**Kick-off: driverless low-lift pallet truck**

Builders of automated packing and storage lines want a truck that fetches Euro pallets from the floor and carries them between their machines without a driver. They will sell it as part of their own installations, and their technicians will maintain it on site with hand tools.

Needs:
- Carry 1,200 kg, including the Euro pallet (EN 13698-1), which is entered lengthwise: two openings 227.5 mm wide and 100 mm high beside a 145 mm centre block.
- Raise the forks by at least 200 mm.
- Travel at 5 km/h or more, and take short dock ramps of up to 3%.
- Turn round, laden, within a 3.0 m circle.
- Be no wider than the pallet's 800 mm and no longer than 1,950 mm, and pass under 2.8 m doors.
- Weigh no more than 650 kg empty, for goods lifts and mezzanines.
- Find its way by the building itself, seen over stacks 2.2 m high.
- Work six hours between charges.
- Charge at the customers' existing side stations: 29 V, 100 A. On the left flank, seen from the front, two power contacts lie one above the other, 138 mm apart, with four pilot contacts between them. The group's centre is 402 mm above the floor and 281 mm behind the nose.
- Meet ISO 3691-4 among people on foot.
- Work in dry halls at 5 to 40 °C, on smooth concrete.
- Let a technician change a traction motor without jacking up the truck.

We plan 300 trucks a year at a works cost of about €17,000 each.

We are a medium-sized vehicle builder with machining, sheet metal, welding, painting and assembly of our own. Suppliers within reach offer castings, forgings, extrusions, gears, plastics by every common method, printed parts, rubber, springs, hydraulics and electronics.

# The design

**What the pallet does to the truck**

The pallet's middle lies 600 mm beyond the fork heel. Its 1,200 kg weigh 11.8 kN. The hard cases are a raised full load, a laden start on a ramp, a laden turn on the spot, and the empty truck, whose driven wheel carries little weight.

**Arms under the load, not ballast behind it**

A counterbalanced truck would need no arms. With 1,250 mm forks, the length limit leaves a body of 700 mm. Even with all its mass 500 mm behind the front axle and the load 660 mm ahead, it would have to weigh 1,200 × 660 / 500 = 1,580 kg. The limit is 650 kg.

So two arms run under the pallet and stay on the floor. Their wheels centre 1,355 mm behind the nose. The load centre is at 1,116 mm, safely between them and the front.

The forks could rise on swinging rollers, as on a hand pallet truck. A 250 mm link that starts 10° from flat and carries 4.7 kN needs a push of 4.7 / tan 10° = 27 kN in each fork. I let the forks rise on a short mast instead. They nest over the arms: 28 mm of ground clearance, a 50 mm arm, a 4 mm pad and an 8 mm fork top make 90 mm.

**One wheel steers and drives**

Two driven front wheels would turn the truck about their own axle. The pallet's far corner would then sweep a 3.1 m circle, and there would be two motors and gearboxes to pay for. One centred wheel that steers 90° each way lets the truck turn about a point between the load wheels. The nose sweeps 2 × 1,355 = 2,710 mm.

Budgeted at 480 kg, the truck weighs 1,680 kg with its load. At 2% rolling resistance, a 3% ramp takes 1,680 × 9.81 × 0.05 = 824 N, or 95 N m on the 230 mm wheel. The 1.3 kW motor gives 4.3 N m. A spur stage (22:78) and a bevel stage (7:41) make 20.8:1, so the wheel gets 83 N m continuously and 250 N m at peak. That is enough for short ramps. The motor stands upright on the steering axis, which keeps the body short.

The laden drive wheel carries about 5.2 kN, and its bought tyre is rated at 900 kg. Turning it at a standstill takes about 0.6 × 5,200 × 0.075 / 4 = 59 N m. The 300 W steering gearmotor gives 150 N m through a 24:126 gear pair. A slewing ring carries the whole drive unit.

Two sprung casters steady the nose with 570 N each. The drive wheel keeps about 2.7 kN on the empty truck. With both casters pressed in by their full 8 mm, about 1.1 kN is left. Stiffer springs would steady the truck better but cost grip.

**Lifting with one plunger**

Load and carriage weigh about 1,355 kg, or 13.3 kN. On a 40 mm plunger that is 106 bar, and the relief valve opens at 130 bar. A ball screw would need its own holding brake. A bought pump unit brings the check valve that holds the load, and a regulator for lowering. Its 6.5 l/min raises the forks at 86 mm/s.

The load hangs 680 mm behind the mast's centre line, which makes 8.0 kN m. Four rollers, 650 mm apart in height, take 6.2 kN each from it. They run in channels with 12 mm flanges and 0.5 mm of play. Spherical washers at both ends of the cylinder keep this bending out of the plunger.

**Forks and arms in 100 mm of height**

Each fork is 202 mm wide and hangs on two webs, 30 and 12 mm thick. Shank and blade of a web are one plate, so no weld lies in the heel. Where the heel radius ends, the blade is 70 mm deep. It bears 5.89 kN × 588 mm over 34.3 cm³, or 101 MPa. The peak in the 35 mm radius is estimated at 155 MPa and still has to be measured. S355 yields at 345 MPa in the 30 mm web.

Each arm is a 140 × 50 × 8 box section. Its wheels push up with about 5.1 kN, 873 mm behind the mast foot. Over about 40 cm³ that gives 110 MPa, before the pad on top helps. Two 80 mm wheels on a rocker share the load, at about 2.5 kN each.

**Steel by laser, plastic without big moulds**

At 300 a year, plate, sheet and sawn profiles welded together need jigs, but no moulds or dies. Welding distorts, so the seats of slewing ring, steering motor and encoder are machined in a loose 20 mm plate. It lies on three pads on the deck. The gear case is sand cast in iron, because its curved, ribbed shape would take many welds. Its cover and the wheel hub are cast too.

Steel moulds for the five large covers might cost €400,000, or about €440 a truck over three years. I avoid that 2.6% of the works cost. The covers are thermoformed in 4 mm ABS and trimmed on a router, which asks for open shapes with generous draft.

**Seeing over stacks and under the skirt**

A pole carries the navigation scanner, whose window begins at 2,431 mm. Two safety scanners hang at the flanks and look out through a 46 mm slot between steel guard and skirt. Cameras look ahead and down. Sensors in the fork tips watch the rear.

**Battery and leads**

A lead-acid battery of 2.56 kWh would weigh about 73 kg and could not take 100 A for an hour. The lithium iron phosphate battery weighs 28 kg. Motors, controllers, scanners and the lapped bevel pair are bought too.

The drive unit's leads hang for about half a metre from a gland on the steering axis and twist with it. The carriage's leads run in an energy chain. The hydraulic hose is fixed at both ends, as the barrel stands still.

**Building and servicing it**

The welded chassis is coated first. Load wheels and casters follow. The drive unit goes in from below, its motor from above. Then come the cylinder, the carriage, which is lowered into the channels, the electronics, hood and pole, and last the covers.

For service the front cover hangs on two pegs and four captive screws. With cover and camera stand off, the motor's 120 mm flange lifts out through the slewing ring and the 122 mm bore of the gear bolted to it.

**Check against the brief**

- Payload 1,200 kg: to be tested. Stresses are well under yield, but heel and weld ends need a fatigue sum and test. A load split 60:40 adds a fifth.
- Pallet: met, with 12.5 mm beside the centre block, 13 mm outside and 10 mm above; steering into it is to be tested.
- Lift: met, 250 mm.
- Speed: met, 2,900 rpm / 20.8 × 0.723 m = 101 m/min, or 6 km/h.
- Ramps: peak torque suffices; motor heat and empty grip are to be tested. With the truck at 540 kg the climb takes 98 N m against 83 continuous, so the longest climb has to be worked out.
- Turning circle: met, 2.71 m.
- Size: met, 790 wide, 1,766 long and 2,479 mm high.
- Mass: to be weighed. The budget is 480 kg, but the pieces add up to about 540 kg before cables and oil, which raises the pull on a ramp by about 4%.
- View over stacks: met, from 2,431 mm; finding the way is to be tested.
- Six hours: to be tested. The battery allows 427 W on average, but laden travel at 6 km/h takes 341 N × 1.68 m/s = 573 W at the wheel alone. The buyer must name the duty cycle, and the battery be sized to it.
- Charging stations: met in position and layout; docking is to be tested.
- ISO 3691-4 and 5 to 40 °C: to be tested. Stopping distance, sideways stability and heat under the covers come first, as sums. The fork tips' photoelectric sensors have no safety rating, so the rear needs a rated device or proof that the scanners cover it.
- Motor change: met. The drive wheel, however, comes out downward and needs a jack.
- Hand tools: to be tried; access to every screw still needs checking.
- Cost: not costed; the parts must be priced against €17,000 before release. The single drive unit, bought drives, welded plate and thermoformed covers serve it.

Other weak spots: the fork heels clear the floor by only 20 mm, and caster shims must come out as the tyre wears.

design.py (build123d, millimetres) builds the pieces and their assembly, and ends with product, the parts list, where each made piece names the folder of its shop programs. Its other words: bodies: what moves as one, the first standing still; joins: how the copies of a body hold; joints: a tree, each at 0 in the pose drawn; stops: copies that meet at the end of a range; couples: gears, screws, belts and cables; rolls: how it runs on the floor; springs: their two ends; cables: drawn only; order: each copy with the way it comes from, and how far; show: about six seconds of the product at work; along: threaded on before the wire is fixed; carries: the load of its use; yearly: how many are made in a year; spec: the ratings, loads, sizes and flows of such a product; drives: what moves each axis; tools: tool points with their payload. Part 1 of 5:

FILE: design.py
"""Driverless low-lift pallet truck, 1,200 kg: one steered drive wheel, two wheel arms, a fork carriage on a short mast."""
import functools
import itertools
import math

from build123d import *


# ---------------------------------------------------------------- sizes: y runs from the nose to the fork tips
LENGTH, WIDTH, STROKE, PAYLOAD_KG = 1766, 790, 250, 1200
HALF = WIDTH / 2
FLANK = HALF - 3  # half the width over the covers
PITCH = {3: 0.5, 4: 0.7, 5: 0.8, 6: 1.0, 8: 1.25, 10: 1.5, 12: 1.75}  # metric coarse threads
CLEAR = {3: 3.4, 4: 4.5, 5: 5.5, 6: 6.6, 8: 9, 10: 11, 12: 13.5}  # ISO 273 medium
CLINCH_HOLE = {4: 5.4, 6: 8.7}  # for self-clinching nuts
GROMMET_HOLE, WIDE_GROMMET_HOLE, HOSE_GROMMET_HOLE, DOWEL_SEAT = 25, 40, 50, 5.99
POST_HOLE, POST_TAP = 10, 20  # of the welded posts

# covers
COVER_WALL = 4
SKIRT_Z, SKIRT_WAIST, SKIRT_BACK, SKIRT_CORNER_R = (128, 322), (160, 292), 182, 30
SKIRT_PLAN = [(0, -6, 1300), (385, 58, 110), (FLANK + 6, SKIRT_BACK + 120)]
SKIRT_POCKET_X, SIDE_POCKET_Y, POCKET_Z, POCKET_SIZE, POCKET_WALL = 316, 286, 236, (36, 26), 3
COVER_FOOT, COVER_BACK, COVER_EDGE, COVER_CORNER_R = 325, 163, 381, 20
COVER_DRAFT, COVER_LEAN, COVER_BEVEL = 0.14, 0.023, 0.36  # of the front cover's sides, mm a mm
RECESS_BLEND = 12
# height, nose, crease x and y, corner y and radius
COVER_ROWS = [(300, 4, 264, 38, 98, 70), (660, 11, 244, 42, 108, 66), (1062, 36, 220, 58, 134, 50)]
COVER_TOP = [(0, 1096, 4000), (218, 1102, 150), (341, 1125, 20), (353, 1134), (HALF, 1134)]  # its upper edge, from the front
HOOD_TILT, BAND_HEIGHT, BAND_WALL, BAND_TAPE_T, BAND_END, LAMP_HALF = 19, 34, 3, 0.8, 338, 70
HOOD = Plane(Pos(0, 55, 1139) * Rot(HOOD_TILT, 0, 0))  # the hood's rim lies on this plane
HOOD_PLAN = [(0, -3, 1600), (205, 13, 120), (360, 116, 100), (381, 352, 22)]
HOOD_LEANS, BAND_LEANS = [0.72, 0.72, 0.4, 0.08], [0.45, 0.35, 0.06, 0.08]
HOOD_CREST = [(-20, 30), (270, 87, 300), (380, 88)]
SCREEN = Plane(Pos(0, 180, 61) * Rot(13, 0, 0))  # in the hood's frame
SCREEN_SIZE, SCREEN_BOSS_HEIGHT = (256, 160), 10
SCREEN_SCREWS = [(x, y) for x in (-148, 148) for y in (-55, 55)]
CROWN_T = 3
CROWN_Z = -BAND_HEIGHT - CROWN_T
BAND_FOOT = CROWN_Z - 2  # the covers end here, under the light band
RIB_X, RIB_Y, RIB_T = 182, (135, 245), 15
STOP_BUTTON_AT, SMALL_BUTTON_AT, BUTTON_HOLE, BUTTON_PLATE_T = (142, 47), (80, 37), 22.5, 1.5
SIDE_RIM, SIDE_BACK = 370, 400
SCANNER_NOTCH = [(210, SKIRT_Z[0] - 8), (360, SKIRT_Z[0] - 8), (320, 159, 8), (252, 159, 8)]
UPPER_EYE = Plane(Pos(0, 30, 650) * Rot(72, 0, 0))
LOWER_EYE = Plane(Pos(0, 39, 594) * Rot(135, 0, 0))
EYE_SIZE, PANE_T, PANE_LAND, CAMERA_GAP, CAMERA_SIZE, CAMERA_SCREW_X = (98, 31), 2, 5, 8, (90, 25, 25), 22.5
COVER_BLOCK_Z, COVER_BLOCK_X, SIDE_BRACKET_Z, SIDE_BRACKET_X = (545, 960), (352, 348), (620, 1060), 346
STAY_D, STAY_THREAD, STAY_RELIEF, STAY_SOCKET, STAY_HOLE, STAY_TRAVEL = 10, 14, (4.4, 2), 5, 7, 11.5  # the front cover's captive screws
INSERT_D, INSERT_LENGTH, INSERT_HEAD, PEG_D, PEG_RISE = 8, 12.7, (11, 1.3), 10, 18  # in the front cover's blocks
HOOK_Y, HOOK_HEIGHT = (300, 324), 14  # the cheeks' tabs in the crown plate
LAMP_TILT = 19  # puts the spot on the floor 3.3 m ahead

# charging plate, on the left
CHARGER_Y, CHARGER_Z, CHARGER_SIZE, CHARGER_T, CONTACT_T, CONTACT_SUNK = 281, 402, (166, 235), 22, 8, 4
POWER_CONTACT, SIGNAL_CONTACT = (134, 42), (62, 28)
POWER_CONTACTS, SIGNAL_CONTACTS = [(0, -69), (0, 69)], [(x, y) for x in (-36, 36) for y in (-19, 19)]
POWER_SCREW_X = 35
SLEEVE_D, SLEEVE_FLANGE = 10, 3.5
CHARGER_POSTS, CHARGER_COUNTERBORE = [(x, y) for x in (-68, 68) for y in (-103, 103)], (14, 9)

# chassis
GUARD_PLAN = [(0, -8, 600), (HALF, 56, 110), (HALF, 400)]
GUARD_T, RAIL_T, CORNER_X, CORNER_BACK, GUARD_BACK, GREASE_HOLE = 8, 6, 266, 166, 335, 9
CORNER_Z, CORNER_LIP, CORNER_EDGE_R = (30, 82), (30, 10), 4
ARM_X, ARM_W, ARM_Z, ARM_WALL, ARM_Y = 200, 140, (28, 78), 8, (240, 1255)
ARM_IN, ARM_OUT, ARM_TOP = ARM_X - ARM_W / 2, ARM_X + ARM_W / 2, ARM_Z[1]
BASE_T, TIP_T, TIP_TOP, TIP_END, TIP_CAP_T = 8, 8, 88, 1450, 4
WELL_PLAN, WELL_T = [(43, 30), (185, 128)], 6
BULKHEAD_Y, BULKHEAD_T, BULKHEAD_HALF, BULKHEAD_TOP = 385, 8, 368, 1250
BULKHEAD_BACK = BULKHEAD_Y + BULKHEAD_T
DECK_Z, DECK_T, DECK_HALF, DECK_BORE = 335, 12, 327, 244
DECK_TOP = DECK_Z + DECK_T
DRIVE_PAD_T, DRIVE_T, DRIVE_HALF, DRIVE_BORE, DRIVE_BOLTS = 5, 20, 149, 184, [(-105, 105), (105, 105), (0, 362)]
DRIVE_Z = DECK_TOP + DRIVE_PAD_T
DRIVE_TOP = DRIVE_Z + DRIVE_T
CHEEK_T, CHEEK_Y = 3, COVER_BACK + 3
CHEEK_X = DECK_HALF + CHEEK_T
GUSSET_T, TAB_Y, TAB_T = 8, 82, 6
CHANNEL_X, CHANNEL_SIZE, CHANNEL_WALL, CHANNEL_TOP, CHANNEL_TAP = 172, (87, 40), 12, 1244, 11  # mast profile for rollers of 62.5
MAST_Y, MAST_BACK = BULKHEAD_BACK + CHANNEL_SIZE[0] / 2, BULKHEAD_BACK + CHANNEL_SIZE[0]
MAST_FOOT_T, REST_PAD_END = 20, 800
MAST_FOOT_BACK, CHANNEL_Z = MAST_BACK + 2, ARM_TOP + MAST_FOOT_T
SEAT_T, SEAT_GUSSET_X, BALL_SEAT_T = 20, 62, 8  # a pair of spherical washers DIN 6319 lies on the seat
SEAT_TOP = ARM_TOP - BALL_SEAT_T
HOSE_X, HOSE_R, HOSE_KNEE_Z = 46, 110, 400  # hose to EN 853 may be bent to R 100
HOSE_HOLE, CARRIAGE_HOLE, POLE_HOLE, WIRE_HOLE, ANTENNA_HOLE, ISOLATOR_HOLE = (-HOSE_X, 452), (-245, 715), (0, 1145), (-60, 1145), (264, 1145), (-290, 1145)
GUIDE_Z, GUIDE_T, GLAND_D, STRAP_AT = 1124, 8, 40, (45, 455)
CROWN_SCREWS = [(x, 1187) for x in (-250, -62, 62, 250)]
GUARD_Z, GUARD_SHEET = (880, 1248), 1.5
REAR_GUARD_SCREWS = [(s * (CHANNEL_X - CHANNEL_WALL / 2), z) for s in (-1, 1) for z in (950, 1200)]  # in the channels' webs, clear of the rollers' track
GUARD_HALF, MAST_GUARD_Z, MAST_GUARD_T = 292, (136, 876), 2
MAST_GUARD_SCREWS = [(GUARD_HALF + 19, z) for z in (-330, 0, 330)]
ANTENNA_AT, ISOLATOR_AT, KNOB_D = (300, 436), (-212, 428), 42

# load wheels and casters
ROCKER_Y, ROCKER_Z, ROCKER_T, ROCKER_X, ROCKER_FOOT, ROCKER_TOP, ROCKER_HEEL = 1355, 52, 10, 50, 22, 80.5, 60
TANDEM, ROLLER_R, ROLLER_HALF, ROLLER_HUB_R = 50, 40, 40, 30
CASTER_AT, CASTER_TRAIL, CASTER_R, CASTER_BOLTS = (312, 122), 18, 25, 116
CASTER_BOSS, CASTER_PLATE_T, CASTER_SHIMS, CASTER_SHIM_T = 56, 5, 3, 1
CASTER_PIVOT, CASTER_BUFFER, CASTER_CROWN, CASTER_SPRING_X, CASTER_SPRING_Z = (-22, 22), (22, 49), 57, 36, 19

# drive unit, about the foot of the steering axis
STEER_Y, WHEEL_R, WHEEL_HALF, RIM_R, TYRE_BAND_T = 215, 115, 37.5, 95, 4
STEER_RANGE, WHEEL_BOLTS = 90, 80
SPUR_MODULE, MOTOR_TEETH, SPUR_TEETH, BEVEL_TEETH = 1.5, 22, 78, (7, 41)
BEVEL_MODULE, BEVEL_WIDTH, BEVEL_SPIRAL, BEVEL_PRESSURE, BEVEL_BACKLASH = 3, 19, 35, 24, 0.16  # at the heel, in the transverse section
BEVEL_ADDENDA, BEVEL_THICKNESS = (1.29, 0.27), (1.97, math.pi - 1.97)  # in modules: pinion, crown wheel
SPLINE_TEETH, SPLINE_MINOR, SPLINE_MAJOR, SPLINE_WIDTH, SPLINE_PLAY = 6, 16, 20, 4, 0.02  # ISO 14
BEVEL_X = SPUR_MODULE * (MOTOR_TEETH + SPUR_TEETH) / 2
CASE_FACE, CASE_R, CASE_REGISTER, CASE_BOLTS = 112, 84, 132, 150
PAN_X, PAN_R, PAN_ROOM_R, PAN_FLOOR, PAN_TOP, PAN_BOLTS = 45, 110, 94, 248, 284, 204
NECK_SEAT_Z, RETAINER_BOLTS, RETAINER_T, RETAINER_TAP, PINION_SHIM_T, MESH_SHIM_T = 186, 60, 4, 9, 0.5, 1
NECK_Z = (NECK_SEAT_Z + PINION_SHIM_T, PAN_FLOOR + PINION_SHIM_T)  # the bearings stand proud of the floor, so that the retainer clamps them
LID_T, LUG_R, LUG_HALF, MOTOR_BOLTS, MOTOR_PILOT, MOTOR_FLANGE = 15, 166, 10, 106, 50, 12
LID_TOP = PAN_TOP + LID_T
RING_MODULE, RING_TEETH, PINION_TEETH, RING_T = 2, 126, 24, 20
PINION_R = RING_MODULE * (RING_TEETH + PINION_TEETH) / 2
STEERING_AT, ENCODER_AT, GEARMOTOR_PILOT, GEARMOTOR_BOLTS = 135, 45, 56, 32  # degrees from +x
SLEW_BORE, SLEW_D, SLEW_INNER_BOLTS, SLEW_OUTER_BOLTS, SLEW_HEIGHT, SLEW_STEP, SLEW_SUNK = 130, 234, 150, 214, 30, 5, 2
SLEW_Z = LID_TOP + RING_T
PINION_Z, FILLER_X = LID_TOP + 3, 134
FILLER_THREAD, FILLER_PITCH, FILLER_LENGTH, FILLER_KEY = 9.728, 0.907, 8, 5  # ISO 7-1 Rp 1/8, for a taper plug DIN 906
END_RECESS, END_WASHER_T, END_TAP = (24, 10.5), 4, 16  # the steering pinion's end screw
STOP_SIZE, STOP_AT = (25, 12), (-28.5, 164)  # the lug meets a stop 2 degrees past the range
MOTOR_LENGTH, BRAKE_LENGTH = 200, 42

# forks and lift
FORK_TOP, FORK_T, WEB_T, INNER_WEB_T, HEEL_Y, NOSE_Y, NOSE_HALF, NOSE_T = 90, 8, 12, 30, 516, 1600, 52, 6
FORK_IN, FORK_OUT, CONDUIT_D, CONDUIT_WALL = 85, 287, 8, 1
FORK_W, FORK_X, FORK_UNDER = FORK_OUT - FORK_IN, (FORK_IN + FORK_OUT) / 2, FORK_TOP - FORK_T
PLATE_T, PLATE_TOP, WEB_FRONT, SHANK_TOP = 8, 925, 404, 615  # the plate overlaps the rear guard at every height
PLATE_Y = HEEL_Y - PLATE_T
HEEL_R, HEEL_THROAT_Y, HEEL_FOOT, HEEL_TAPER_Y, WEB_STEP_Y = 35, 493, 20, (860, 1100), 1200
SHANK_WELD_Z, RELIEF_Y, RELIEF_REACH, RELIEF_GAP = 220, (800, 900), 25, 3  # the webs' welds begin here, away from the heel
STUB_HOLE, WEB_CLAMPS = 25, [(450, 150), (450, 290)]  # the outer web is screwed down through these while its heel is milled
RIB_SIZE = (FORK_W - INNER_WEB_T - WEB_T, 20, 50)
RIB_FRONT, RIB_Z = PLATE_Y - RIB_SIZE[1], (SHANK_WELD_Z + 10, SHANK_TOP - RIB_SIZE[2])
MAST_ROLLER_Z, MAST_ROLLER_D, STUB_COLLAR, MAST_ROLLER_W, PAD_SHIM_T = (150, 800), 62.5, 17, 20, 1.5
BRACKET_Z, BRACKET_T = 490, 20
PLUNGER_D, BARREL_D, BARREL_BORE, BARREL_Z, PORT_Z, COLLAR_T, HEAD_DEPTH = 40, 60, 50, (128, 440), 114, 12, 40
PLUNGER_Z = BARREL_Z[1] - HEAD_DEPTH - STROKE  # the collar meets the head after one stroke
PALLET_CAMERA_Z, SEATING_AT, TIP_SENSOR_Z, JUNCTION_AT, WEB_HOLE = 200, (45, 112), 68, (-195, 490), (490, 400)
SENSOR_PLATE_T, HEIGHT_SENSOR_AT = 4, (-101, 1160)
WIRE_Y, WIRE_TAP = BULKHEAD_BACK + 27, 10  # the M4 stud of the height sensor's wire is screwed into the left horn
CHAIN_X, CHAIN_R, CHAIN_END_Z, CHAIN_END_LENGTH = CARRIAGE_HOLE[0], 48, (620, 480), 36  # the energy chain's fixed and moving end
PUMP_AT, PUMP_Z, PUMP_BOLT_X = (232, 318), 530, 28

# pole
POLE_SIZE, POLE_WALL, POLE_Z, POLE_COVER_T, POLE_SCREW_X = (80, 50), 4, (970, 2310), 2, 30
POLE_Y, POLE_BACK = BULKHEAD_BACK + POLE_SIZE[1] / 2, BULKHEAD_BACK + POLE_SIZE[1]
POLE_COVERS = {"lower": (1262, 1714, (1344, 1592)), "upper": (1716, 2243, (1742, 1846, 2138))}  # from, to, rows of screws
POLE_BOLTS = [(x, z) for x in (-20, 20) for z in (1000, 1230)]
HEAD_Z, HEAD_WALL, HEAD_PLATE_T, HEAD_HALF, HEAD_SLOPE, LIDAR_Y, LIDAR_SIZE, LIDAR_BOLTS = 2245, 3, 5, 76, 8, 292, 96, 35
HEAD_PROFILE = [(POLE_BACK + 3, HEAD_Z, 16), (POLE_BACK + 3, 2440), (194, 2440), (208, 2306, 40), (368, HEAD_Z, 30)]
HEAD_TOP = Plane(Pos(0, 198, 2386) * Rot(HEAD_SLOPE, 0, 0))
HEAD_LID_T, HEAD_DRAFT, HEAD_SCREWS = 3, 0.0175, [(-18, 2280), (18, 2280)]
LID_POST_AT, LID_POST_SIZE = (38, 160), 12  # on the head's top

# scanners, battery and electronics
SCANNER_AT, SCANNER_TOP, BRACKET_SHEET = (342, 270), 165, 3
SCANNER_SCREWS = [(x, y) for x in (-34, 0) for y in (-30, 30)]
LEVEL_T, LEVEL_GAP, LEVEL_STUDS, SHELF_T, SHELF_HALF, NUT_HEIGHT = 5, 14, [(-56, 0), (8, -46), (8, 46)], 6, 58, 5.2
SHELF_Z = SCANNER_TOP + LEVEL_T + LEVEL_GAP
SCANNER_BRACKET_SCREWS, POCKET_SEAT_X = [(y, z) for y in (-44, 44) for z in (210, 246)], 366
BATTERY_X, BATTERY_SIZE, BATTERY_EAR = -236, (168, 250, 333), 55
BATTERY_FOOT_Y, BATTERY_TOP_Z = BULKHEAD_Y - BATTERY_SIZE[1] - 12, DECK_TOP + BATTERY_SIZE[2] + 14
STAND_Y, STAND_T, STAND_SCREWS, HOLDER_SCREWS = 97, 5, [(-36, 78), (36, 78)], [(0, 600), (0, 662)]
PANEL_T, PANEL_HALF, PANEL_Z = 6, 315, (730, 1120)
PANEL_Y = BULKHEAD_Y - PANEL_T
PANEL_SCREWS = [(x, z) for x in (-303, 303) for z in (742, 1108)]
UNIT_FOOT = 3
# places on the panel; width, height and depth; power studs; signal sockets
UNITS = {
    "Main fuse": ([(-204, 810)], (72, 76, 55), 4, 0),
    "Contactor": ([(-136, 810), (262, 810), (-262, 945)], (56, 76, 55), 2, 1),
    "Traction inverter": ([(0, 810)], (160, 120, 55), 5, 5),
    "Steering controller": ([(152, 810)], (112, 100, 42), 2, 3),
    "Converter": ([(-160, 945)], (112, 76, 38), 2, 8),
    "Motion controller": ([(-20, 945)], (140, 76, 40), 0, 8),
    "Safety controller": ([(-190, 1055)], (208, 80, 60), 0, 15),
    "Computer": ([(28, 1055)], (220, 80, 60), 0, 6),
    "Router": ([(216, 1055)], (140, 80, 45), 0, 5),
}
LACING_Y, LACING_Z, LACING_D, LACING_TAP = 262, (858, 1020), 12, 15  # two bars across the panel carry the harness
TIE_X = [(-215, -80, 80, 205), (-225, -110, 17, 130, 225)]  # on the lower and the upper bar
SCANNER_HOLE, CHARGER_HOLE, TIE_MOUNT_Y, TIE_MOUNT_Z = (285, 910), (270, 750), 370, (450, 720)  # on the cheeks
BOARDS, BOARD_SIZE, BOARD_T, BOARD_LIFT = [(118, 945), (244, 945)], (104, 72), 1.6, 6
BOARD_HOLES = [(x, y) for x in (-47, 47) for y in (-31, 31)]
BOARD_PLUGS = [(-30, -27), (0, -27), (30, -27), *((x, 27) for x in (-32, -16, 0, 16, 32))]  # supply, bus in and out, left light band, three coils or lamps, right light band


# ---------------------------------------------------------------- sketch and feature helpers
def shifted(corners, inset, closed=True):
    """Corners (x, y, radius) with each edge moved to its left by inset: one number, or one for each edge."""
    points = [Vector(c[0], c[1]) for c in corners]
    count = len(points)
    insets = inset if isinstance(inset, list) else [inset] * count
    moved = []
    for i, (p, corner) in enumerate(zip(points, corners)):
        before, after = (p - points[i - 1]).normalized(), (points[(i + 1) % count] - p).normalized()
        if not closed and i in (0, count - 1):
            way = before if i else after
            moved.append((p.X - way.Y * insets[i], p.Y + way.X * insets[i], 0))
            continue
        turn = before.cross(after).Z
        q = p + (after * insets[i - 1] - before * insets[i]) / turn
        radius = corner[2] if len(corner) > 2 else 0
        moved.append((q.X, q.Y, radius and radius - math.copysign(1, turn) * min(insets[i - 1], insets[i], key=abs)))
    return moved


def edges_through(corners, closed=True):
    """Lines and tangent arcs through corners (x, y) or (x, y, radius)."""
    points, turns = [Vector(c[0], c[1]) for c in corners], []
    for i, (p, corner) in enumerate(zip(points, corners)):
        if len(corner) > 2 and corner[2]:
            before, after = (p - points[i - 1]).normalized(), (points[(i + 1) % len(points)] - p).normalized()
            half = math.radians(before.get_angle(after)) / 2
            reach, crest = corner[2] * math.tan(half), corner[2] * (1 / math.cos(half) - 1)
            turns.append([p - before * reach, p + (after - before).normalized() * crest, p + after * reach])
        else:
            turns.append([p])
    edges = []
    for this, following in zip(turns, turns[1:] + (turns[:1] if closed else [])):
        edges += [Edge.make_three_point_arc(*this)] if len(this) == 3 else []
        edges += [Edge.make_line(this[-1], following[0])] if (this[-1] - following[0]).length > 1e-6 else []
    return edges


def outline(corners, inset=0):
    """A sketch face through corners that run anticlockwise."""
    return Face(Wire(edges_through(shifted(corners, inset) if inset else corners)))


def both_sides(half):
    """Corners of the right half, from the front to the back, and their mirror images."""
    return [*half, *((-c[0], *c[1:]) for c in reversed(half) if c[0])]


def oblong(x0, x1, y0, y1, radius=0):
    return [(x0, y0, radius), (x1, y0, radius), (x1, y1, radius), (x0, y1, radius)]


def strip(points, thickness, radius):
    """The section of a bent sheet: the metal lies left of the points, and the bends have this inside radius."""
    ways = [Vector(*b) - Vector(*a) for a, b in zip(points, points[1:])]
    radii = [0, *(radius + thickness * (a.cross(b).Z > 0) for a, b in zip(ways, ways[1:])), 0]
    near = [(*p, r) for p, r in zip(points, radii)]
    far = shifted(near, thickness, closed=False)
    ends = [Edge.make_line(near[k][:2], far[k][:2]) for k in (0, -1)]
    return Face(Wire(edges_through(near, False) + edges_through(far, False) + ends))


def tapered(plane, corners, leans, z0, z1, wall=0):
    """A solid from z0 to z1 over corners at z = 0, whose edges lean in by leans (mm a mm); wall gives the room inside it."""
    rings = []
    for z in (z0, z1):
        leaning = [(*q[:2], c[2] if len(c) > 2 else 0) for q, c in zip(shifted(corners, [k * z for k in leans]), corners)]
        rings.append(plane.offset(z) * outline(leaning, [wall * math.hypot(1, k) for k in leans]).outer_wire())
    return Solid.make_loft(rings, ruled=True)


def plan(z=0):
    return Plane.XY.offset(z)


def side(x=0):
    """Sketch plane of y and z at x; it faces +x."""
    return Plane.YZ.offset(x)


def front(y=0):
    """Sketch plane of x and z at y; it faces -y."""
    return Plane.XZ.offset(-y)


def pad(plane, corners, amount, mode=Mode.ADD):
    """Extrudes a sketch, or the outline through corners, from the plane."""
    return extrude(plane * (outline(corners) if isinstance(corners, list) else corners), amount, dir=plane.z_dir, mode=mode)


def pocket(plane, corners, amount):
    return pad(plane, corners, amount, Mode.SUBTRACT)


def block(x0, x1, y0, y1, z0, z1, radius=0, mode=Mode.ADD):
    return pad(plan(z0), oblong(x0, x1, y0, y1, radius), z1 - z0, mode)


def pins(plane, points, diameter, length, mode=Mode.ADD):
    """Round bosses that stand on the plane; a negative length runs behind it."""
    add([Solid.make_cylinder(diameter / 2, abs(length), Plane(plane.from_local_coords((*p, min(length, 0))), plane.x_dir, plane.z_dir)) for p in points], mode=mode)


def holes(plane, points, diameter, depth):
    pins(plane, points, diameter, depth, Mode.SUBTRACT)


def tapped(plane, points, size, depth):
    """Blind tapped holes, drilled three pitches deeper; a negative depth runs behind the plane."""
    holes(plane, points, size, depth)
    holes(plane, points, round(size - PITCH[size] + 0.01, 1), depth + math.copysign(3 * PITCH[size], depth))


def bevelled(profile):
    """The points of a turned profile; a corner's third number is its chamfer."""
    points, out = [Vector(c[0], c[1]) for c in profile], []
    for i, (p, corner) in enumerate(zip(points, profile)):
        beside = (points[i - 1], points[(i + 1) % len(points)])
        out += [p + (q - p).normalized() * corner[2] for q in beside] if len(corner) > 2 else [p]
    return [(p.X, p.Y) for p in out]


def turned(profile, plane=Plane.XY, mode=Mode.ADD):
    """Revolves corners (radius, z) about the plane's normal."""
    section = Plane(plane.origin, plane.x_dir, -plane.y_dir) * outline(bevelled(profile))
    return revolve(section, Axis(plane.origin, plane.z_dir), mode=mode)


def sleeve(bore, diameter, z0, z1, *chamfer):
    return [(bore / 2, z0), (diameter / 2, z0, *chamfer), (diameter / 2, z1, *chamfer), (bore / 2, z1)]


def centred(size, radius=0, at=(0, 0), grow=0):
    return oblong(at[0] - size[0] / 2 - grow, at[0] + size[0] / 2 + grow, at[1] - size[1] / 2 - grow, at[1] + size[1] / 2 + grow, radius)


def gear_outline(module, teeth, backlash):
    """Involute spur teeth, 20 degrees, the first on +x."""
    pitch, angle = module * teeth / 2, math.radians(20)
    base, tip, root = pitch * math.cos(angle), pitch + module, pitch - 1.25 * module
    involute = lambda a: math.tan(a) - a
    half = lambda r: math.degrees((math.pi * module - 2 * backlash) / 4 / pitch + involute(angle) - involute(math.acos(min(base / r, 1))))
    form, blend = max(base, root + 0.3 * module), math.degrees((0.32 if base > root else 0.24) * module / root)
    fillet_arc = [(root, half(form) + blend), (root + 0.09 * module, half(form) + 0.35 * blend), (form, half(form))]
    flank = [(r, half(r)) for r in (form, pitch, tip)]
    land, gap = [(tip, -half(tip)), (tip, 0), (tip, half(tip))], [fillet_arc[0], (root, 180 / teeth), (root, 360 / teeth - fillet_arc[0][1])]
    arcs = [land, gap, flank, fillet_arc, *([(r, -a) for r, a in arc] for arc in (flank, fillet_arc))]
    return Face(Wire([Edge.make_three_point_arc(*(polar(r, a + 360 * k / teeth) for r, a in arc)) for k in range(teeth) for arc in arcs]))


def circle_of(count, diameter, first=0, centre=(0, 0)):
    return [polar(diameter / 2, first + 360 * k / count, centre) for k in range(count)]


def polar(radius, angle, centre=(0, 0)):
    return centre[0] + radius * math.cos(math.radians(angle)), centre[1] + radius * math.sin(math.radians(angle))


def grid(xs, ys):
    return [(x, y) for x in xs for y in ys]


def pair(x):
    return -x, x


def keep(shape):
    add(shape, mode=Mode.INTERSECT)


def remove(shape):
    add(shape, mode=Mode.SUBTRACT)


def mirrored(shape):
    with BuildPart() as other:
        add(shape)
        mirror(about=Plane.YZ, mode=Mode.REPLACE)
    return other.part


def plain(profile):
    """A piece that is one revolved profile."""
    with BuildPart() as piece:
        turned(profile)
    return piece.part


def seats(plane, points, behind=False):
    """Places on a plane, with z along its normal or against it."""
    return [plane.location * Pos(*p) * Rot(180 * behind, 0, 0) for p in points]


# ---------------------------------------------------------------- covers: thermoformed, then trimmed on the router
def all_round(leans):
    """Leans of the right half's edges, from the front to the back edge, and of the left half's."""
    return [*leans, *leans[-2::-1]]


def hood_height(y, level):
    """Height at y of a plane that lies level above the hood's rim."""
    return HOOD.origin.Z + (y - HOOD.origin.Y) * math.tan(math.radians(HOOD_TILT)) + level / math.cos(math.radians(HOOD_TILT))


def cover_ring(row, inset, tilt=0):
    z, nose, crease_x, crease_y, corner_y, corner_r = row
    rise, stretch = math.tan(math.radians(tilt)), 1 / math.cos(math.radians(tilt))
    flank = lambda y: COVER_EDGE - (COVER_BACK - y) * COVER_DRAFT - (z + (y - nose) * rise - COVER_FOOT) * COVER_LEAN
    half = [(0, nose, 1500), (crease_x, crease_y, 50), (flank(corner_y), corner_y, corner_r), (flank(COVER_BACK + 30), COVER_BACK + 30, 0)]
    return Pos(0, nose, z) * Rot(tilt, 0, 0) * outline(both_sides([(x, (y - nose) * stretch, r) for x, y, r in half]), inset).outer_wire()


def shoulder_ring(wall, height=0):
    """Where the bevel under the light band begins, or a ring higher up on it."""
    return Pos(0, 0, height - 0.45 * wall) * cover_ring(COVER_ROWS[2], wall + COVER_BEVEL * height, HOOD_TILT)


@functools.cache
def cover_loft(wall):
    return Solid.make_loft([cover_ring(COVER_ROWS[0], wall), cover_ring(COVER_ROWS[1], wall), shoulder_ring(wall)])


def scoop(floor, corners, leans, wall, height):
    """A recess in the front cover, whose walls open outward from its floor."""
    return tapered(floor, corners, [-k for k in leans], -wall, height, -wall)


@functools.cache
def cover_body(wall=0):
    """The front cover's outside, or with wall the room inside it."""
    with BuildPart() as body:
        add(cover_loft(wall))
        # the deep recess under the camera that looks down, and the shallow one round the camera that looks ahead
        floor = Plane(LOWER_EYE.location * Pos(0, -23) * Rot(-54.5, 0, 0))
        remove(scoop(floor, [(-225, -275, 14), (225, -275, 14), (124, 0, 14), (-124, 0, 14)], [1, 2.2, 0.713, 2.2], wall, 50))
        remove(scoop(UPPER_EYE, oblong(-135, 135, -42, 22, 14), [0.5, 4, 1.2, 4], wall, 30))
        face = next(f for f in body.faces() if f.inner_wires())
        for rim, eye in zip(face.inner_wires().sort_by(Axis.Z), (LOWER_EYE, UPPER_EYE)):
            fillet([e for e in body.edges() if e.center().Z > eye.origin.Z and rim.distance_to(e @ 0.5) < 0.01 and e.length > 100], RECESS_BLEND - wall)
        add(Solid.make_loft([shoulder_ring(wall), shoulder_ring(wall, 85)], ruled=True))
    return body.part


def eye_window(eye):
    """A camera's window as the router sees it, from the front."""
    return centred((EYE_SIZE[0], EYE_SIZE[1] * eye.y_dir.Z), 5.5, (0, eye.origin.Z))


LAMP_FACE = [(-53, 1090, 6), (53, 1090, 6), (LAMP_HALF - 1, 1110), (LAMP_HALF - 1, 1135), (1 - LAMP_HALF, 1135), (1 - LAMP_HALF, 1110)]
COVER_SIDE = [(-20, COVER_FOOT), (COVER_BACK, COVER_FOOT, COVER_CORNER_R), (COVER_BACK, BULKHEAD_TOP), (-20, BULKHEAD_TOP)]


def make_front_cover():
    with BuildPart() as cover:
        add(cover_body())
        remove(cover_body(COVER_WALL))
        pad(front(COVER_BACK), both_sides([(HALF, COVER_FOOT), *COVER_TOP[::-1]]), COVER_BACK, Mode.INTERSECT)
        pad(side(-HALF), COVER_SIDE, WIDTH, Mode.INTERSECT)
        for eye in (UPPER_EYE, LOWER_EYE):
            pocket(front(80), eye_window(eye), 80)
        pocket(front(80), outline(LAMP_FACE, -1), 80)
    return cover.part


def make_camera_pane():
    """Bonded all round behind its window."""
    with BuildPart() as pane:
        pad(plan(-COVER_WALL - PANE_T), centred(EYE_SIZE, 3, grow=PANE_LAND), PANE_T)
    return pane.part


def pane_seat(eye):
    """The window runs along y through the sloping wall: the pane is centred on its inner mouth."""
    return eye.location * Pos(0, -COVER_WALL * eye.z_dir.Z / eye.z_dir.Y)


def cover_block(k):
    """Bonded inside the front cover; it takes a headed insert for a stay, and the upper one hangs in the cheek by its peg."""
    x, z, face = COVER_BLOCK_X[k], COVER_BLOCK_Z[k], CHEEK_Y - INSERT_HEAD[1]
    with BuildPart() as piece:
        block(x - 14, FLANK, CHEEK_Y - 24, COVER_BACK, z - 20, z + 30)
        keep(cover_loft(COVER_WALL + 0.1))
        block(x - 12, x + 10, COVER_BACK, face, z - 12, z + 26)
        holes(front(face), [(x, z)], INSERT_D - 0.05, INSERT_LENGTH + 2)
        if k:
            turned([(0, 0), (PEG_D / 2, 0), (PEG_D / 2, 10, 2), (0, 10)], Plane((x, face, z + PEG_RISE), z_dir=(0, 1, 0)))
    return piece.part


def make_lower_right_block():
    return cover_block(0)


def make_upper_right_block():
    return cover_block(1)


def make_lower_left_block():
    return mirrored(cover_block(0))


def make_upper_left_block():
    return mirrored(cover_block(1))


def make_cover_insert():
    """Its head bears on the cheek, so that the plastic takes none of the stay's preload."""
    head, height = INSERT_HEAD
    return plain([(3, -INSERT_LENGTH), (INSERT_D / 2, -INSERT_LENGTH, 0.3), (INSERT_D / 2, -height), (head / 2, -height), (head / 2, 0), (3, 0)])


STAY_SEAT = CHEEK_Y + CHEEK_T
STAY_END = BULKHEAD_BACK + 2 - STAY_SEAT
STAY_CLIP = (8, 16, 1)  # DIN 6799: groove, outside, thickness
STAY_GROOVE = (BULKHEAD_Y - STAY_TRAVEL - STAY_SEAT - STAY_CLIP[2] - 0.1, BULKHEAD_Y - STAY_TRAVEL - STAY_SEAT)
COVER_STAY = [(0, -STAY_THREAD), (3, -STAY_THREAD, 0.6), (3, -STAY_RELIEF[1]), (STAY_RELIEF[0] / 2, -STAY_RELIEF[1]), (STAY_RELIEF[0] / 2, 0), (STAY_D / 2, 0, 0.3),
              (STAY_D / 2, STAY_GROOVE[0]), (STAY_CLIP[0] / 2, STAY_GROOVE[0]), (STAY_CLIP[0] / 2, STAY_GROOVE[1]), (STAY_D / 2, STAY_GROOVE[1]), (STAY_D / 2, STAY_END, 0.5), (0, STAY_END)]


def make_cover_stay():
    """A long screw that is turned from behind the bulkhead: its shoulder seats on the cheek, and its clip keeps it in the chassis."""
    with BuildPart() as stay:
        turned(COVER_STAY)
        holes(plan(STAY_END), [(0, 0)], STAY_SOCKET, -STAY_SOCKET - 3)
        pocket(plan(STAY_END - STAY_SOCKET), circle_of(6, STAY_SOCKET * 1.17), STAY_SOCKET)
    return stay.part


@functools.cache
def skirt_body(wall=0, past=0):
    nose, corner, back = SKIRT_PLAN
    low, high = SKIRT_Z[0] - past, SKIRT_Z[1] + past
    under, over = (SKIRT_WAIST[0] - low) / 32, (high - SKIRT_WAIST[1]) / 30
    # height, inset and what the corner's radius gains
    rows = [(low, 10 * under + wall * 1.05, 0), (SKIRT_WAIST[0] + wall * 0.15, wall, 0), (SKIRT_WAIST[1] - wall * 0.2, wall, 0), (high, 6 * over + wall * 1.08, 50 * over)]
    return Solid.make_loft([plan(z) * outline(both_sides([nose, (*corner[:2], corner[2] + more), back]), inset).outer_wire() for z, inset, more in rows], ruled=True)


SKIRT_CUTS = [*(centred(POCKET_SIZE, 4.5, (x, POCKET_Z)) for x in pair(SKIRT_POCKET_X)), [(-51, SKIRT_Z[0] - 8), (51, SKIRT_Z[0] - 8), (30, 148, 6), (-30, 148, 6)]]
SKIRT_SIDE = [(-20, 0), (SKIRT_BACK, 0), (SKIRT_BACK, SKIRT_Z[1], SKIRT_CORNER_R), (-20, SKIRT_Z[1])]


def make_skirt():
    with BuildPart() as skirt:
        add(skirt_body())
        remove(skirt_body(COVER_WALL, 1))
        pad(side(-WIDTH), SKIRT_SIDE, 2 * WIDTH, Mode.INTERSECT)
        for cut in SKIRT_CUTS:
            pocket(front(TAB_Y), cut, TAB_Y)
    return skirt.part


def pocket_body(depth, wall=0):
    return tapered(plan(), centred(POCKET_SIZE, 8, grow=POCKET_WALL), [-0.02] * 4, wall, depth, wall)


def screw_pocket(depth):
    """A cup behind a cover's window, with the cover's screw in its floor."""
    add(pocket_body(depth))
    remove(pocket_body(depth + 1, POCKET_WALL))
    holes(plan(), [(0, 0)], CLEAR[6], POCKET_WALL)


SKIRT_POCKETS = [front(TAB_Y).location * Pos(s * SKIRT_POCKET_X, POCKET_Z) * Rot(0, 0, 90 - 90 * s) for s in (1, -1)]


def make_skirt_pocket():
    with BuildPart() as cup:
        screw_pocket(TAB_Y)
        keep(SKIRT_POCKETS[0].inverse() * skirt_body(COVER_WALL + 0.1))
    return cup.part


def make_side_pocket():
    with BuildPart() as cup:
        screw_pocket(FLANK - COVER_WALL - POCKET_SEAT_X)
    return cup.part


@functools.cache
def side_body(wall=0, past=6):
    """The right side cover as a shallow tray."""
    y0, z0 = COVER_BACK + 2, SKIRT_Z[0] - 30
    corners = [(y0, z0), (SIDE_BACK, z0), *((y, hood_height(y, BAND_FOOT), 30 + 0.35 * wall) for y in (SIDE_BACK, y0))]
    with BuildPart() as body:
        add(tapered(side(SIDE_RIM), corners, [0.1, 0.45, 2, 0.85], -past, FLANK - SIDE_RIM - wall, wall))
        fillet([e for e in body.faces().sort_by(Axis.X)[-1].edges() if e.center().Z > SKIRT_Z[0]], 8 - wall)
    return body.part


SKIRT_RELIEF = [(COVER_BACK - 16, SKIRT_Z[0] - 6), (SKIRT_BACK + 2, SKIRT_Z[0] - 6), (SKIRT_BACK + 2, COVER_FOOT, SKIRT_CORNER_R + 2), (COVER_BACK - 16, COVER_FOOT)]
SIDE_CUTS = [SKIRT_RELIEF, SCANNER_NOTCH, centred(POCKET_SIZE, 4.5, (SIDE_POCKET_Y, POCKET_Z))]
CHARGER_WINDOW = centred(CHARGER_SIZE, 16, (CHARGER_Y, CHARGER_Z), 1)


def side_cover(cuts):
    with BuildPart() as cover:
        add(side_body())
        remove(side_body(COVER_WALL))
        block(SIDE_RIM, WIDTH, 0, LENGTH, SKIRT_Z[0], BULKHEAD_TOP, mode=Mode.INTERSECT)
        for cut in cuts:
            pocket(side(SIDE_RIM), cut, HALF - SIDE_RIM)
    return cover.part


def make_right_side_cover():
    return side_cover(SIDE_CUTS)


def make_left_side_cover():
    return mirrored(side_cover([*SIDE_CUTS, CHARGER_WINDOW]))


def make_side_bracket():
    """Bonded inside a side cover; z is its screw's axis."""
    reach = FLANK - COVER_WALL - SIDE_BRACKET_X
    with BuildPart() as piece:
        pad(front(20), strip([(reach, -70), (reach, -24), (reach - 22, 0), (-12, 0)], BRACKET_SHEET, 4), 40)
        holes(plan(), [(0, 0)], CLINCH_HOLE[6], -BRACKET_SHEET)
    return piece.part


@functools.cache
def hood_body(wall=0):
    """The hood in its own frame: the rim lies on z = 0."""
    with BuildPart() as body:
        add(tapered(Plane.XY, both_sides(HOOD_PLAN), all_round(HOOD_LEANS), -10, 92, wall))
        pad(side(-FLANK), outline([(-20, -30), (380, -30), *HOOD_CREST[::-1]], wall), 2 * FLANK, Mode.INTERSECT)
        crest = [f for f in body.faces() if f.normal_at().Z > 0.9]
        fillet([e for f in crest for e in f.edges() if sum(any(e.is_same(k) for k in g.edges()) for g in crest) == 1], 10 - wall)
        dish = both_sides([(0, -92, 1200), (225, -80, 70 - 1.8 * wall), (285, 260)])
        remove(tapered(SCREEN, dish, all_round([-2, -3, 0]), -wall, 20, -wall))
    return body.part


def button_facet(hand):
    """The flat at the hood's right (1) or left (-1) side: x runs back along the rim, and hand * y up the slope."""
    a, b = (Vector(hand * c[0], c[1]) for c in HOOD_PLAN[2:])
    along = (b - a).normalized()
    return Plane(a, along, Vector(hand * along.Y, -hand * along.X, HOOD_LEANS[2]))


def button_seats(at, level=0):
    """Right and left, in the hood's frame."""
    return [button_facet(hand).location * Pos(at[0], hand * at[1], level) for hand in (1, -1)]


def make_hood():
    with BuildPart() as hood:
        add(hood_body())
        remove(hood_body(COVER_WALL))
        split(bisect_by=Plane.XY)
        pocket(SCREEN.offset(-10), centred(SCREEN_SIZE, 4.5), 11)
        for seat in button_seats(STOP_BUTTON_AT, 1) + button_seats(SMALL_BUTTON_AT, 1):
            holes(Plane(seat), [(0, 0)], BUTTON_HOLE, -8)
    return hood.part


def make_button_plate():
    with BuildPart() as plate:
        pad(plan(), [(60, 17, 4), (194, 24, 4), (178, 74, 4), (60, 55, 4)], BUTTON_PLATE_T)
        holes(plan(), [STOP_BUTTON_AT, SMALL_BUTTON_AT], BUTTON_HOLE, BUTTON_PLATE_T)
    return plate.part


def make_hood_rib():
    """Bonded under the hood; two inserts hold it on the crown plate."""
    with BuildPart() as rib:
        block(-RIB_T / 2, RIB_T / 2, RIB_Y[0] - 10, RIB_Y[1] + 10, -BAND_HEIGHT, 90)
        split(bisect_by=SCREEN.offset(-COVER_WALL), keep=Keep.BOTTOM)
        pocket(side(-RIB_T / 2), [(RIB_Y[0] + 12, -22, 6), (RIB_Y[1] - 12, -22, 6), (RIB_Y[1] - 12, 52, 6), (RIB_Y[0] + 12, 32, 6)], RIB_T)
        holes(plan(-BAND_HEIGHT), grid([0], RIB_Y), 7, 13)
    return rib.part


SCREEN_BOSS = sleeve(5, 20, -SCREEN_BOSS_HEIGHT, 0, 0.5)


def make_screen_boss():
    return plain(SCREEN_BOSS)


@functools.cache
def band_body(wall=0, past=0):
    return tapered(Plane.XY, both_sides(HOOD_PLAN), all_round(BAND_LEANS), -BAND_HEIGHT - past, past, wall)


def band_slice(z0, z1):
    with BuildPart() as band:
        add(band_body())
        remove(band_body(BAND_WALL, 1))
        block(LAMP_HALF, WIDTH, -50, BAND_END, z0, z1, mode=Mode.INTERSECT)
    return band.part


def make_right_light_band():
    return band_slice(BAND_TAPE_T - BAND_HEIGHT, -0.4)


def make_left_light_band():
    return mirrored(make_right_light_band())


def make_right_band_tape():
    return band_slice(-BAND_HEIGHT, BAND_TAPE_T - BAND_HEIGHT)  # lets the acrylic grow on the steel plate


def make_left_band_tape():
    return mirrored(make_right_band_tape())


CROWN_PLAN = [(*q[:2], c[2]) for q, c in zip(shifted(both_sides(HOOD_PLAN), [-BAND_HEIGHT * k + 0.5 for k in all_round(BAND_LEANS)]), both_sides(HOOD_PLAN))]
LAMP_SCREWS = [(-45, 58), (45, 58)]


def make_crown_plate():
    """Carries hood, light band and lamp; it hangs on the cheeks' tabs, and its flange is screwed to the bulkhead."""
    local = lambda y, z: tuple(HOOD.to_local_coords(Vector(0, y, z)))[1:]
    corner = local(BULKHEAD_Y, hood_height(BULKHEAD_Y, -BAND_HEIGHT))
    with BuildPart() as plate:
        pad(plan(CROWN_Z), CROWN_PLAN, CROWN_T)
        block(-WIDTH, WIDTH, BAND_END - 3, 400, -60, 0, mode=Mode.SUBTRACT)
        block(-286, 286, 320, 400, -60, 0, mode=Mode.SUBTRACT)
        pad(side(-280), strip([local(BULKHEAD_Y, CROWN_SCREWS[0][1] - 14), corner, (300, -BAND_HEIGHT)], CROWN_T, 4), 560)
        pocket(plan(CROWN_Z), oblong(-LAMP_HALF, LAMP_HALF, -30, 44, 3), CROWN_T)
        pocket(plan(CROWN_Z), oblong(-150, 150, 90, 280, 30), CROWN_T)
        slot = [local(y, hood_height(y, level))[0] for y, level in zip(HOOK_Y, (CROWN_Z, -BAND_HEIGHT))]
        for x in pair(DECK_HALF + CHEEK_T / 2):
            pocket(plan(CROWN_Z), oblong(x - 4, x + 4, slot[0] - 1, slot[1] + 0.5), CROWN_T)
        holes(plan(CROWN_Z), grid(pair(RIB_X), RIB_Y), CLEAR[6], CROWN_T)
        holes(plan(CROWN_Z), LAMP_SCREWS, CLINCH_HOLE[4], CROWN_T)
        holes(Plane(HOOD.location.inverse() * front(BULKHEAD_Y).location), CROWN_SCREWS, CLINCH_HOLE[6], CROWN_T)
    return plate.part


# ---------------------------------------------------------------- chassis: one weldment of laser-cut, bent and sawn steel
def on_guard_front(x):
    nose, corner = GUARD_PLAN[:2]
    return x, nose[1] + (corner[1] - nose[1]) * abs(x) / corner[0]


def make_wheel_arm():
    """Box section along y, mitred at the front to clear the drive wheel."""
    height, half = ARM_TOP - ARM_Z[0], ARM_W / 2
    with BuildPart() as arm:
        pad(front(ARM_Y[1]), centred((ARM_W, height), 1.5 * ARM_WALL), ARM_Y[1])
        pocket(front(ARM_Y[1]), centred((ARM_W, height), 0.5 * ARM_WALL, grow=-ARM_WALL), ARM_Y[1])
        pocket(plan(-height), [(-half - 1, -1), (half + 1, -1), (half + 1, ARM_Y[0] - half - 1), (-half - 1, ARM_Y[0] + half + 1)], 2 * height)
    return arm.part


CASTER_SCREWS = [p for x in pair(CASTER_AT[0]) for p in circle_of(4, CASTER_BOLTS, 0, (x, CASTER_AT[1]))]


def make_base_plate():
    well_x = WELL_PLAN[1][0] - WELL_T - 2
    mitre = lambda x: (x, ARM_Y[0] + ARM_X - x)
    opening = [(WELL_PLAN[0][0] - 3, WELL_PLAN[0][1] + 8, 10), (well_x, WELL_PLAN[1][1] + 4, 10), mitre(well_x), mitre(ARM_OUT), (ARM_OUT, 500)]
    with BuildPart() as plate:
        pad(plan(ARM_TOP - BASE_T), outline(both_sides(GUARD_PLAN), GUARD_T), BASE_T)
        block(-HALF, HALF, GUARD_BACK, 500, 0, ARM_TOP, mode=Mode.SUBTRACT)
        pocket(plan(), both_sides(opening), ARM_TOP)
        holes(plan(), grid(pair(CASTER_AT[0]), CASTER_AT[1:]), CASTER_BOSS + 0.5, ARM_TOP)
        holes(plan(), CASTER_SCREWS, 6, ARM_TOP)
    return plate.part


def make_front_rail():
    line = shifted([on_guard_front(-CORNER_X), GUARD_PLAN[0], on_guard_front(CORNER_X)], GUARD_T - RAIL_T, closed=False)
    with BuildPart() as rail:
        pad(plan(42), strip([c[:2] for c in line], RAIL_T, GUARD_PLAN[0][2] - GUARD_T), ARM_TOP - 42)
    return rail.part


def make_side_rail():
    with BuildPart() as rail:
        pad(side(-RAIL_T / 2), [(CORNER_BACK + 2, 42), (GUARD_BACK, 42, 3), (GUARD_BACK, ARM_TOP - 2, 3), (CORNER_BACK + 2, ARM_TOP - 2)], RAIL_T)
    return rail.part


def grease_seat(hand):
    """Where the hole for greasing the caster opens on the guard's corner."""
    x, y, radius = GUARD_PLAN[1]
    slope = math.atan2(y - GUARD_PLAN[0][1], x)
    way = Vector(polar(1, 90 - hand * 138))
    return Plane(Vector(hand * (x - radius), y + radius * math.tan(math.pi / 4 - slope / 2), 42) + way * radius, z_dir=way)


def corner_line(lip=0):
    """The outside of the guard's right corner."""
    return [on_guard_front(CORNER_X + 2 - lip), GUARD_PLAN[1], (HALF, CORNER_BACK + lip)]


def corner_shell():
    """The rounded corner of the guard, round the caster; its lips reach under the rails."""
    with BuildPart() as corner:
        for lip, height in ((0, CORNER_Z[1] - CORNER_Z[0]), CORNER_LIP):
            pad(plan(CORNER_Z[0]), strip([c[:2] for c in corner_line(lip)], GUARD_T, GUARD_PLAN[1][2] - GUARD_T), height)
        holes(grease_seat(1).offset(1), [(0, 0)], GREASE_HOLE, -2 * GUARD_T)
    return corner.part


def make_right_corner():
    outside = Pos(0, 0, CORNER_Z[1]) * Wire(edges_through(corner_line(), False))
    with BuildPart() as corner:
        add(corner_shell())
        fillet([e for e in corner.edges() if outside.distance_to(e @ 0.5) < 0.1], CORNER_EDGE_R)
    return corner.part


def make_left_corner():
    return mirrored(make_right_corner())


TOW_Z = 104


def make_wheel_well():
    right = [*WELL_PLAN, (WELL_PLAN[1][0], BULKHEAD_Y)]
    with BuildPart() as well:
        pad(plan(ARM_TOP), strip([*((-x, y) for x, y in right[::-1]), *right], WELL_T, 10), DECK_Z - ARM_TOP)
        holes(front(WELL_PLAN[0][1]), [(0, TOW_Z)], CLEAR[10], -WELL_T)  # a bolt closes it
        pocket(front(WELL_PLAN[0][1] + WELL_T), centred((44, 46), 10, (0, WHEEL_R + WHEEL_BOLTS / 2)), WELL_T)  # a driver reaches the wheel's bolts at full lock
    return well.part

STEERING_XY, ENCODER_XY = (polar(PINION_R, angle, (0, STEER_Y)) for angle in (STEERING_AT, ENCODER_AT))
GEARMOTOR_HOLES = grid(pair(GEARMOTOR_BOLTS), pair(GEARMOTOR_BOLTS))
GEARMOTOR_SCREWS = [(cx + x, cy + y) for cx, cy in (STEERING_XY, ENCODER_XY) for x, y in GEARMOTOR_HOLES]
SLEW_OUTER_SCREWS = circle_of(8, SLEW_OUTER_BOLTS, 22.5)
BATTERY_FEET = [(BATTERY_X + x, BATTERY_FOOT_Y) for x in pair(BATTERY_EAR)]
DECK_CUT = [(0, 28), (250, 60, 20), (DECK_HALF, 104, 20), (DECK_HALF, BULKHEAD_Y)]
FILLER_HOLE = 18


def make_deck():
    """Its opening clears the slewing ring, both pinions and the gear case's filler."""
    with BuildPart() as deck:
        pad(plan(DECK_Z), both_sides(DECK_CUT), DECK_T)
        holes(plan(DECK_Z), [(0, STEER_Y)], DECK_BORE, DECK_T)
        holes(plan(DECK_Z), [STEERING_XY, ENCODER_XY], GEARMOTOR_PILOT + 12, DECK_T)
        pocket(plan(DECK_Z), centred((60, FILLER_HOLE + 6), 10, (FILLER_X - FILLER_HOLE, STEER_Y)), DECK_T)
        holes(plan(DECK_Z), DRIVE_BOLTS, 12, DECK_T)
        holes(plan(DECK_Z), BATTERY_FEET, 6, DECK_T)
    return deck.part


def make_drive_plate():
    """Centres the slewing ring and both pinions. It lies on three pads, so that the welded deck can't twist its seats."""
    with BuildPart() as plate:
        pad(plan(DRIVE_Z), both_sides([(DRIVE_HALF - 24, STAND_Y - 37, 25), (DRIVE_HALF, STEER_Y - 30, 60), (DRIVE_HALF, BULKHEAD_Y - 3, 15)]), DRIVE_T)
        holes(plan(DRIVE_Z), [(0, STEER_Y)], DRIVE_BORE, DRIVE_T)
        holes(plan(DRIVE_Z), [(0, STEER_Y)], SLEW_D + 0.1, SLEW_SUNK)
        holes(plan(DRIVE_Z), [STEERING_XY, ENCODER_XY], GEARMOTOR_PILOT, DRIVE_T)
        holes(Plane((0, STEER_Y, DRIVE_Z)), SLEW_OUTER_SCREWS, CLEAR[10], DRIVE_T)
        holes(plan(DRIVE_Z), DRIVE_BOLTS, CLEAR[12], DRIVE_T)
        holes(plan(DRIVE_Z), [(FILLER_X, STEER_Y)], FILLER_HOLE, DRIVE_T)
        holes(plan(DRIVE_Z), GEARMOTOR_SCREWS + STAND_SCREWS, 6, DRIVE_T)
    return plate.part


STOP_LENGTH = DECK_Z - PAN_TOP - 2


def make_steering_stop():
    with BuildPart() as stop:
        pad(plan(-STOP_LENGTH), centred(STOP_SIZE), STOP_LENGTH)
    return stop.part


def make_cable_guide():
    """Holds the drive unit's leads on the steering axis, high enough that full lock twists them 170 degrees a metre at most."""
    y0, y1 = STEER_Y - 34, STEER_Y + 34
    with BuildPart() as guide:
        pad(plan(GUIDE_Z), [(-34, y0, 25), (100, y0, 40), (100, BULKHEAD_Y), (50, BULKHEAD_Y), (50, y1, 15), (-34, y1, 25)], GUIDE_T)
        holes(plan(GUIDE_Z), [(0, STEER_Y)], GLAND_D + 0.5, GUIDE_T)
    return guide.part


PUMP_SCREWS = [(PUMP_AT[0] + x, PUMP_Z) for x in pair(PUMP_BOLT_X)]
BATTERY_EARS = [(BATTERY_X + x, BATTERY_TOP_Z) for x in pair(BATTERY_EAR)]
HEIGHT_SENSOR_SCREWS = [(HEIGHT_SENSOR_AT[0], HEIGHT_SENSOR_AT[1] + z) for z in pair(36)]
ISOLATOR_SCREWS = [(ISOLATOR_AT[0] + x, ISOLATOR_HOLE[1] + z) for x, z in ((-18, -32), (18, -32), (0, 86))]
CHAIN_SCREWS = [[(CHAIN_X + x, z) for x in pair(19)] for z in CHAIN_END_Z]
MAST_GUARD_HOLES = [(s * x, sum(MAST_GUARD_Z) / 2 + z) for s in (1, -1) for x, z in MAST_GUARD_SCREWS]
COVER_SCREWS = [(s * x, z) for s in (1, -1) for x, z in zip(COVER_BLOCK_X, COVER_BLOCK_Z)]
SIDE_SCREWS = grid((SIDE_BRACKET_X, -SIDE_BRACKET_X), SIDE_BRACKET_Z)


def make_bulkhead():
    wall = front(BULKHEAD_BACK)
    half = [(ARM_OUT, ARM_TOP), (ARM_OUT, SKIRT_Z[0] + 3, 6), (BULKHEAD_HALF, SKIRT_Z[0] + 3, 6), (BULKHEAD_HALF, BULKHEAD_TOP, 10)]
    with BuildPart() as plate:
        pad(wall, both_sides(half), BULKHEAD_T)
        holes(wall, [HOSE_HOLE], HOSE_GROMMET_HOLE, BULKHEAD_T)
        holes(wall, [POLE_HOLE, ISOLATOR_HOLE], WIDE_GROMMET_HOLE, BULKHEAD_T)
        holes(wall, [WIRE_HOLE, ANTENNA_HOLE, CARRIAGE_HOLE], GROMMET_HOLE, BULKHEAD_T)
        holes(wall, COVER_SCREWS, STAY_D + 2, BULKHEAD_T)
        holes(wall, SIDE_SCREWS + CROWN_SCREWS, CLEAR[6], BULKHEAD_T)
        holes(wall, PUMP_SCREWS, CLEAR[10], BULKHEAD_T)
        holes(wall, BATTERY_EARS, DOWEL_SEAT, BULKHEAD_T)
        holes(wall, POLE_BOLTS, 8, BULKHEAD_T)
        holes(wall, PANEL_SCREWS + MAST_GUARD_HOLES, 6, BULKHEAD_T)
        holes(wall, HEIGHT_SENSOR_SCREWS + ISOLATOR_SCREWS + CHAIN_SCREWS[0], 4, BULKHEAD_T)
    return plate.part


CROSS_BAR = (2 * ARM_IN, 25, ARM_TOP - ARM_Z[0])


def make_cross_bar():
    with BuildPart() as bar:
        Box(*CROSS_BAR)
    return bar.part


def make_cylinder_seat():
    with BuildPart() as seat:
        pad(plan(SEAT_TOP - SEAT_T), both_sides([(FORK_IN - 5, BULKHEAD_BACK), (FORK_IN - 5, MAST_BACK, 10)]), SEAT_T)
        holes(plan(), [(0, MAST_Y)], CLEAR[12], ARM_TOP)
        holes(plan(), [STRAP_AT], 6, ARM_TOP)
    return seat.part


def make_seat_gusset():
    with BuildPart() as gusset:
        pad(side(-GUSSET_T / 2), [(BULKHEAD_BACK, SEAT_TOP), (MAST_BACK - 6, SEAT_TOP), (MAST_BACK - 6, 100), (BULKHEAD_BACK + 14, DECK_Z), (BULKHEAD_BACK, DECK_Z)], GUSSET_T)
    return gusset.part


GUSSET_X = ARM_OUT - 10  # its outer face, clear of the arm's rounded edge


def make_side_gusset():
    with BuildPart() as gusset:
        pad(side(-GUSSET_T / 2), oblong(SCANNER_AT[1] - SHELF_HALF - 6, BULKHEAD_Y, ARM_TOP, DECK_Z), GUSSET_T)
        holes(side(-GUSSET_T / 2), [(SCANNER_AT[1] + y, z) for y, z in SCANNER_BRACKET_SCREWS], 6, GUSSET_T)
        holes(side(-GUSSET_T / 2), [(SIDE_POCKET_Y, POCKET_Z)], POST_HOLE, GUSSET_T)
    return gusset.part


def post_profile(diameter, length, wall):
    return [(0, -wall), (POST_HOLE / 2 - 0.1, -wall, 0.5), (POST_HOLE / 2 - 0.1, 0), (diameter / 2, 0), (diameter / 2, length, 0.5), (0, length)]


def welded_post(profile):
    """Its spigot stands in a hole of the chassis, and its end takes an M6 screw."""
    with BuildPart() as post:
        turned(profile)
        tapped(plan(profile[-1][1]), [(0, 0)], 6, -POST_TAP)
    return post.part


COVER_POST = post_profile(20, POCKET_SEAT_X - GUSSET_X, GUSSET_T)


def make_cover_post():
    """Takes a push on the side cover into the chassis, past the scanner's bracket."""
    return welded_post(COVER_POST)


def make_skirt_tab():
    x, z = SKIRT_POCKET_X, POCKET_Z
    with BuildPart() as tab:
        pad(front(TAB_T / 2), [(x - 20, z - 20, 6), (x + 18, z - 20, 6), (x + 18, z + 20, 10), (x - 40, DECK_Z), (x - 86, DECK_Z)], TAB_T)
        holes(front(TAB_T / 2), [(x, z)], 6, TAB_T)
    return tab.part


def make_mast_foot():
    """Leads the channel's load into both side walls of the arm."""
    with BuildPart() as foot:
        pad(plan(ARM_TOP), both_sides([(ARM_W / 2 - 2, BULKHEAD_BACK), (ARM_W / 2 - 2, MAST_FOOT_BACK)]), MAST_FOOT_T)
    return foot.part


def mast_channel():
    depth, width = CHANNEL_SIZE
    with BuildPart() as channel:
        block(CHANNEL_X - width, CHANNEL_X, BULKHEAD_BACK, MAST_BACK, CHANNEL_Z, CHANNEL_TOP)
        block(CHANNEL_X - width, CHANNEL_X - CHANNEL_WALL, BULKHEAD_BACK + CHANNEL_WALL, MAST_BACK - CHANNEL_WALL, CHANNEL_Z, CHANNEL_TOP, mode=Mode.SUBTRACT)
        tapped(front(MAST_BACK), [p for p in REAR_GUARD_SCREWS if p[0] > 0], 4, CHANNEL_TAP)
    return channel.part


def make_right_channel():
    return mast_channel()


def make_left_channel():
    return mirrored(mast_channel())


CHARGER_SCREWS = [(CHARGER_Y + y, CHARGER_Z + z) for y, z in CHARGER_POSTS]
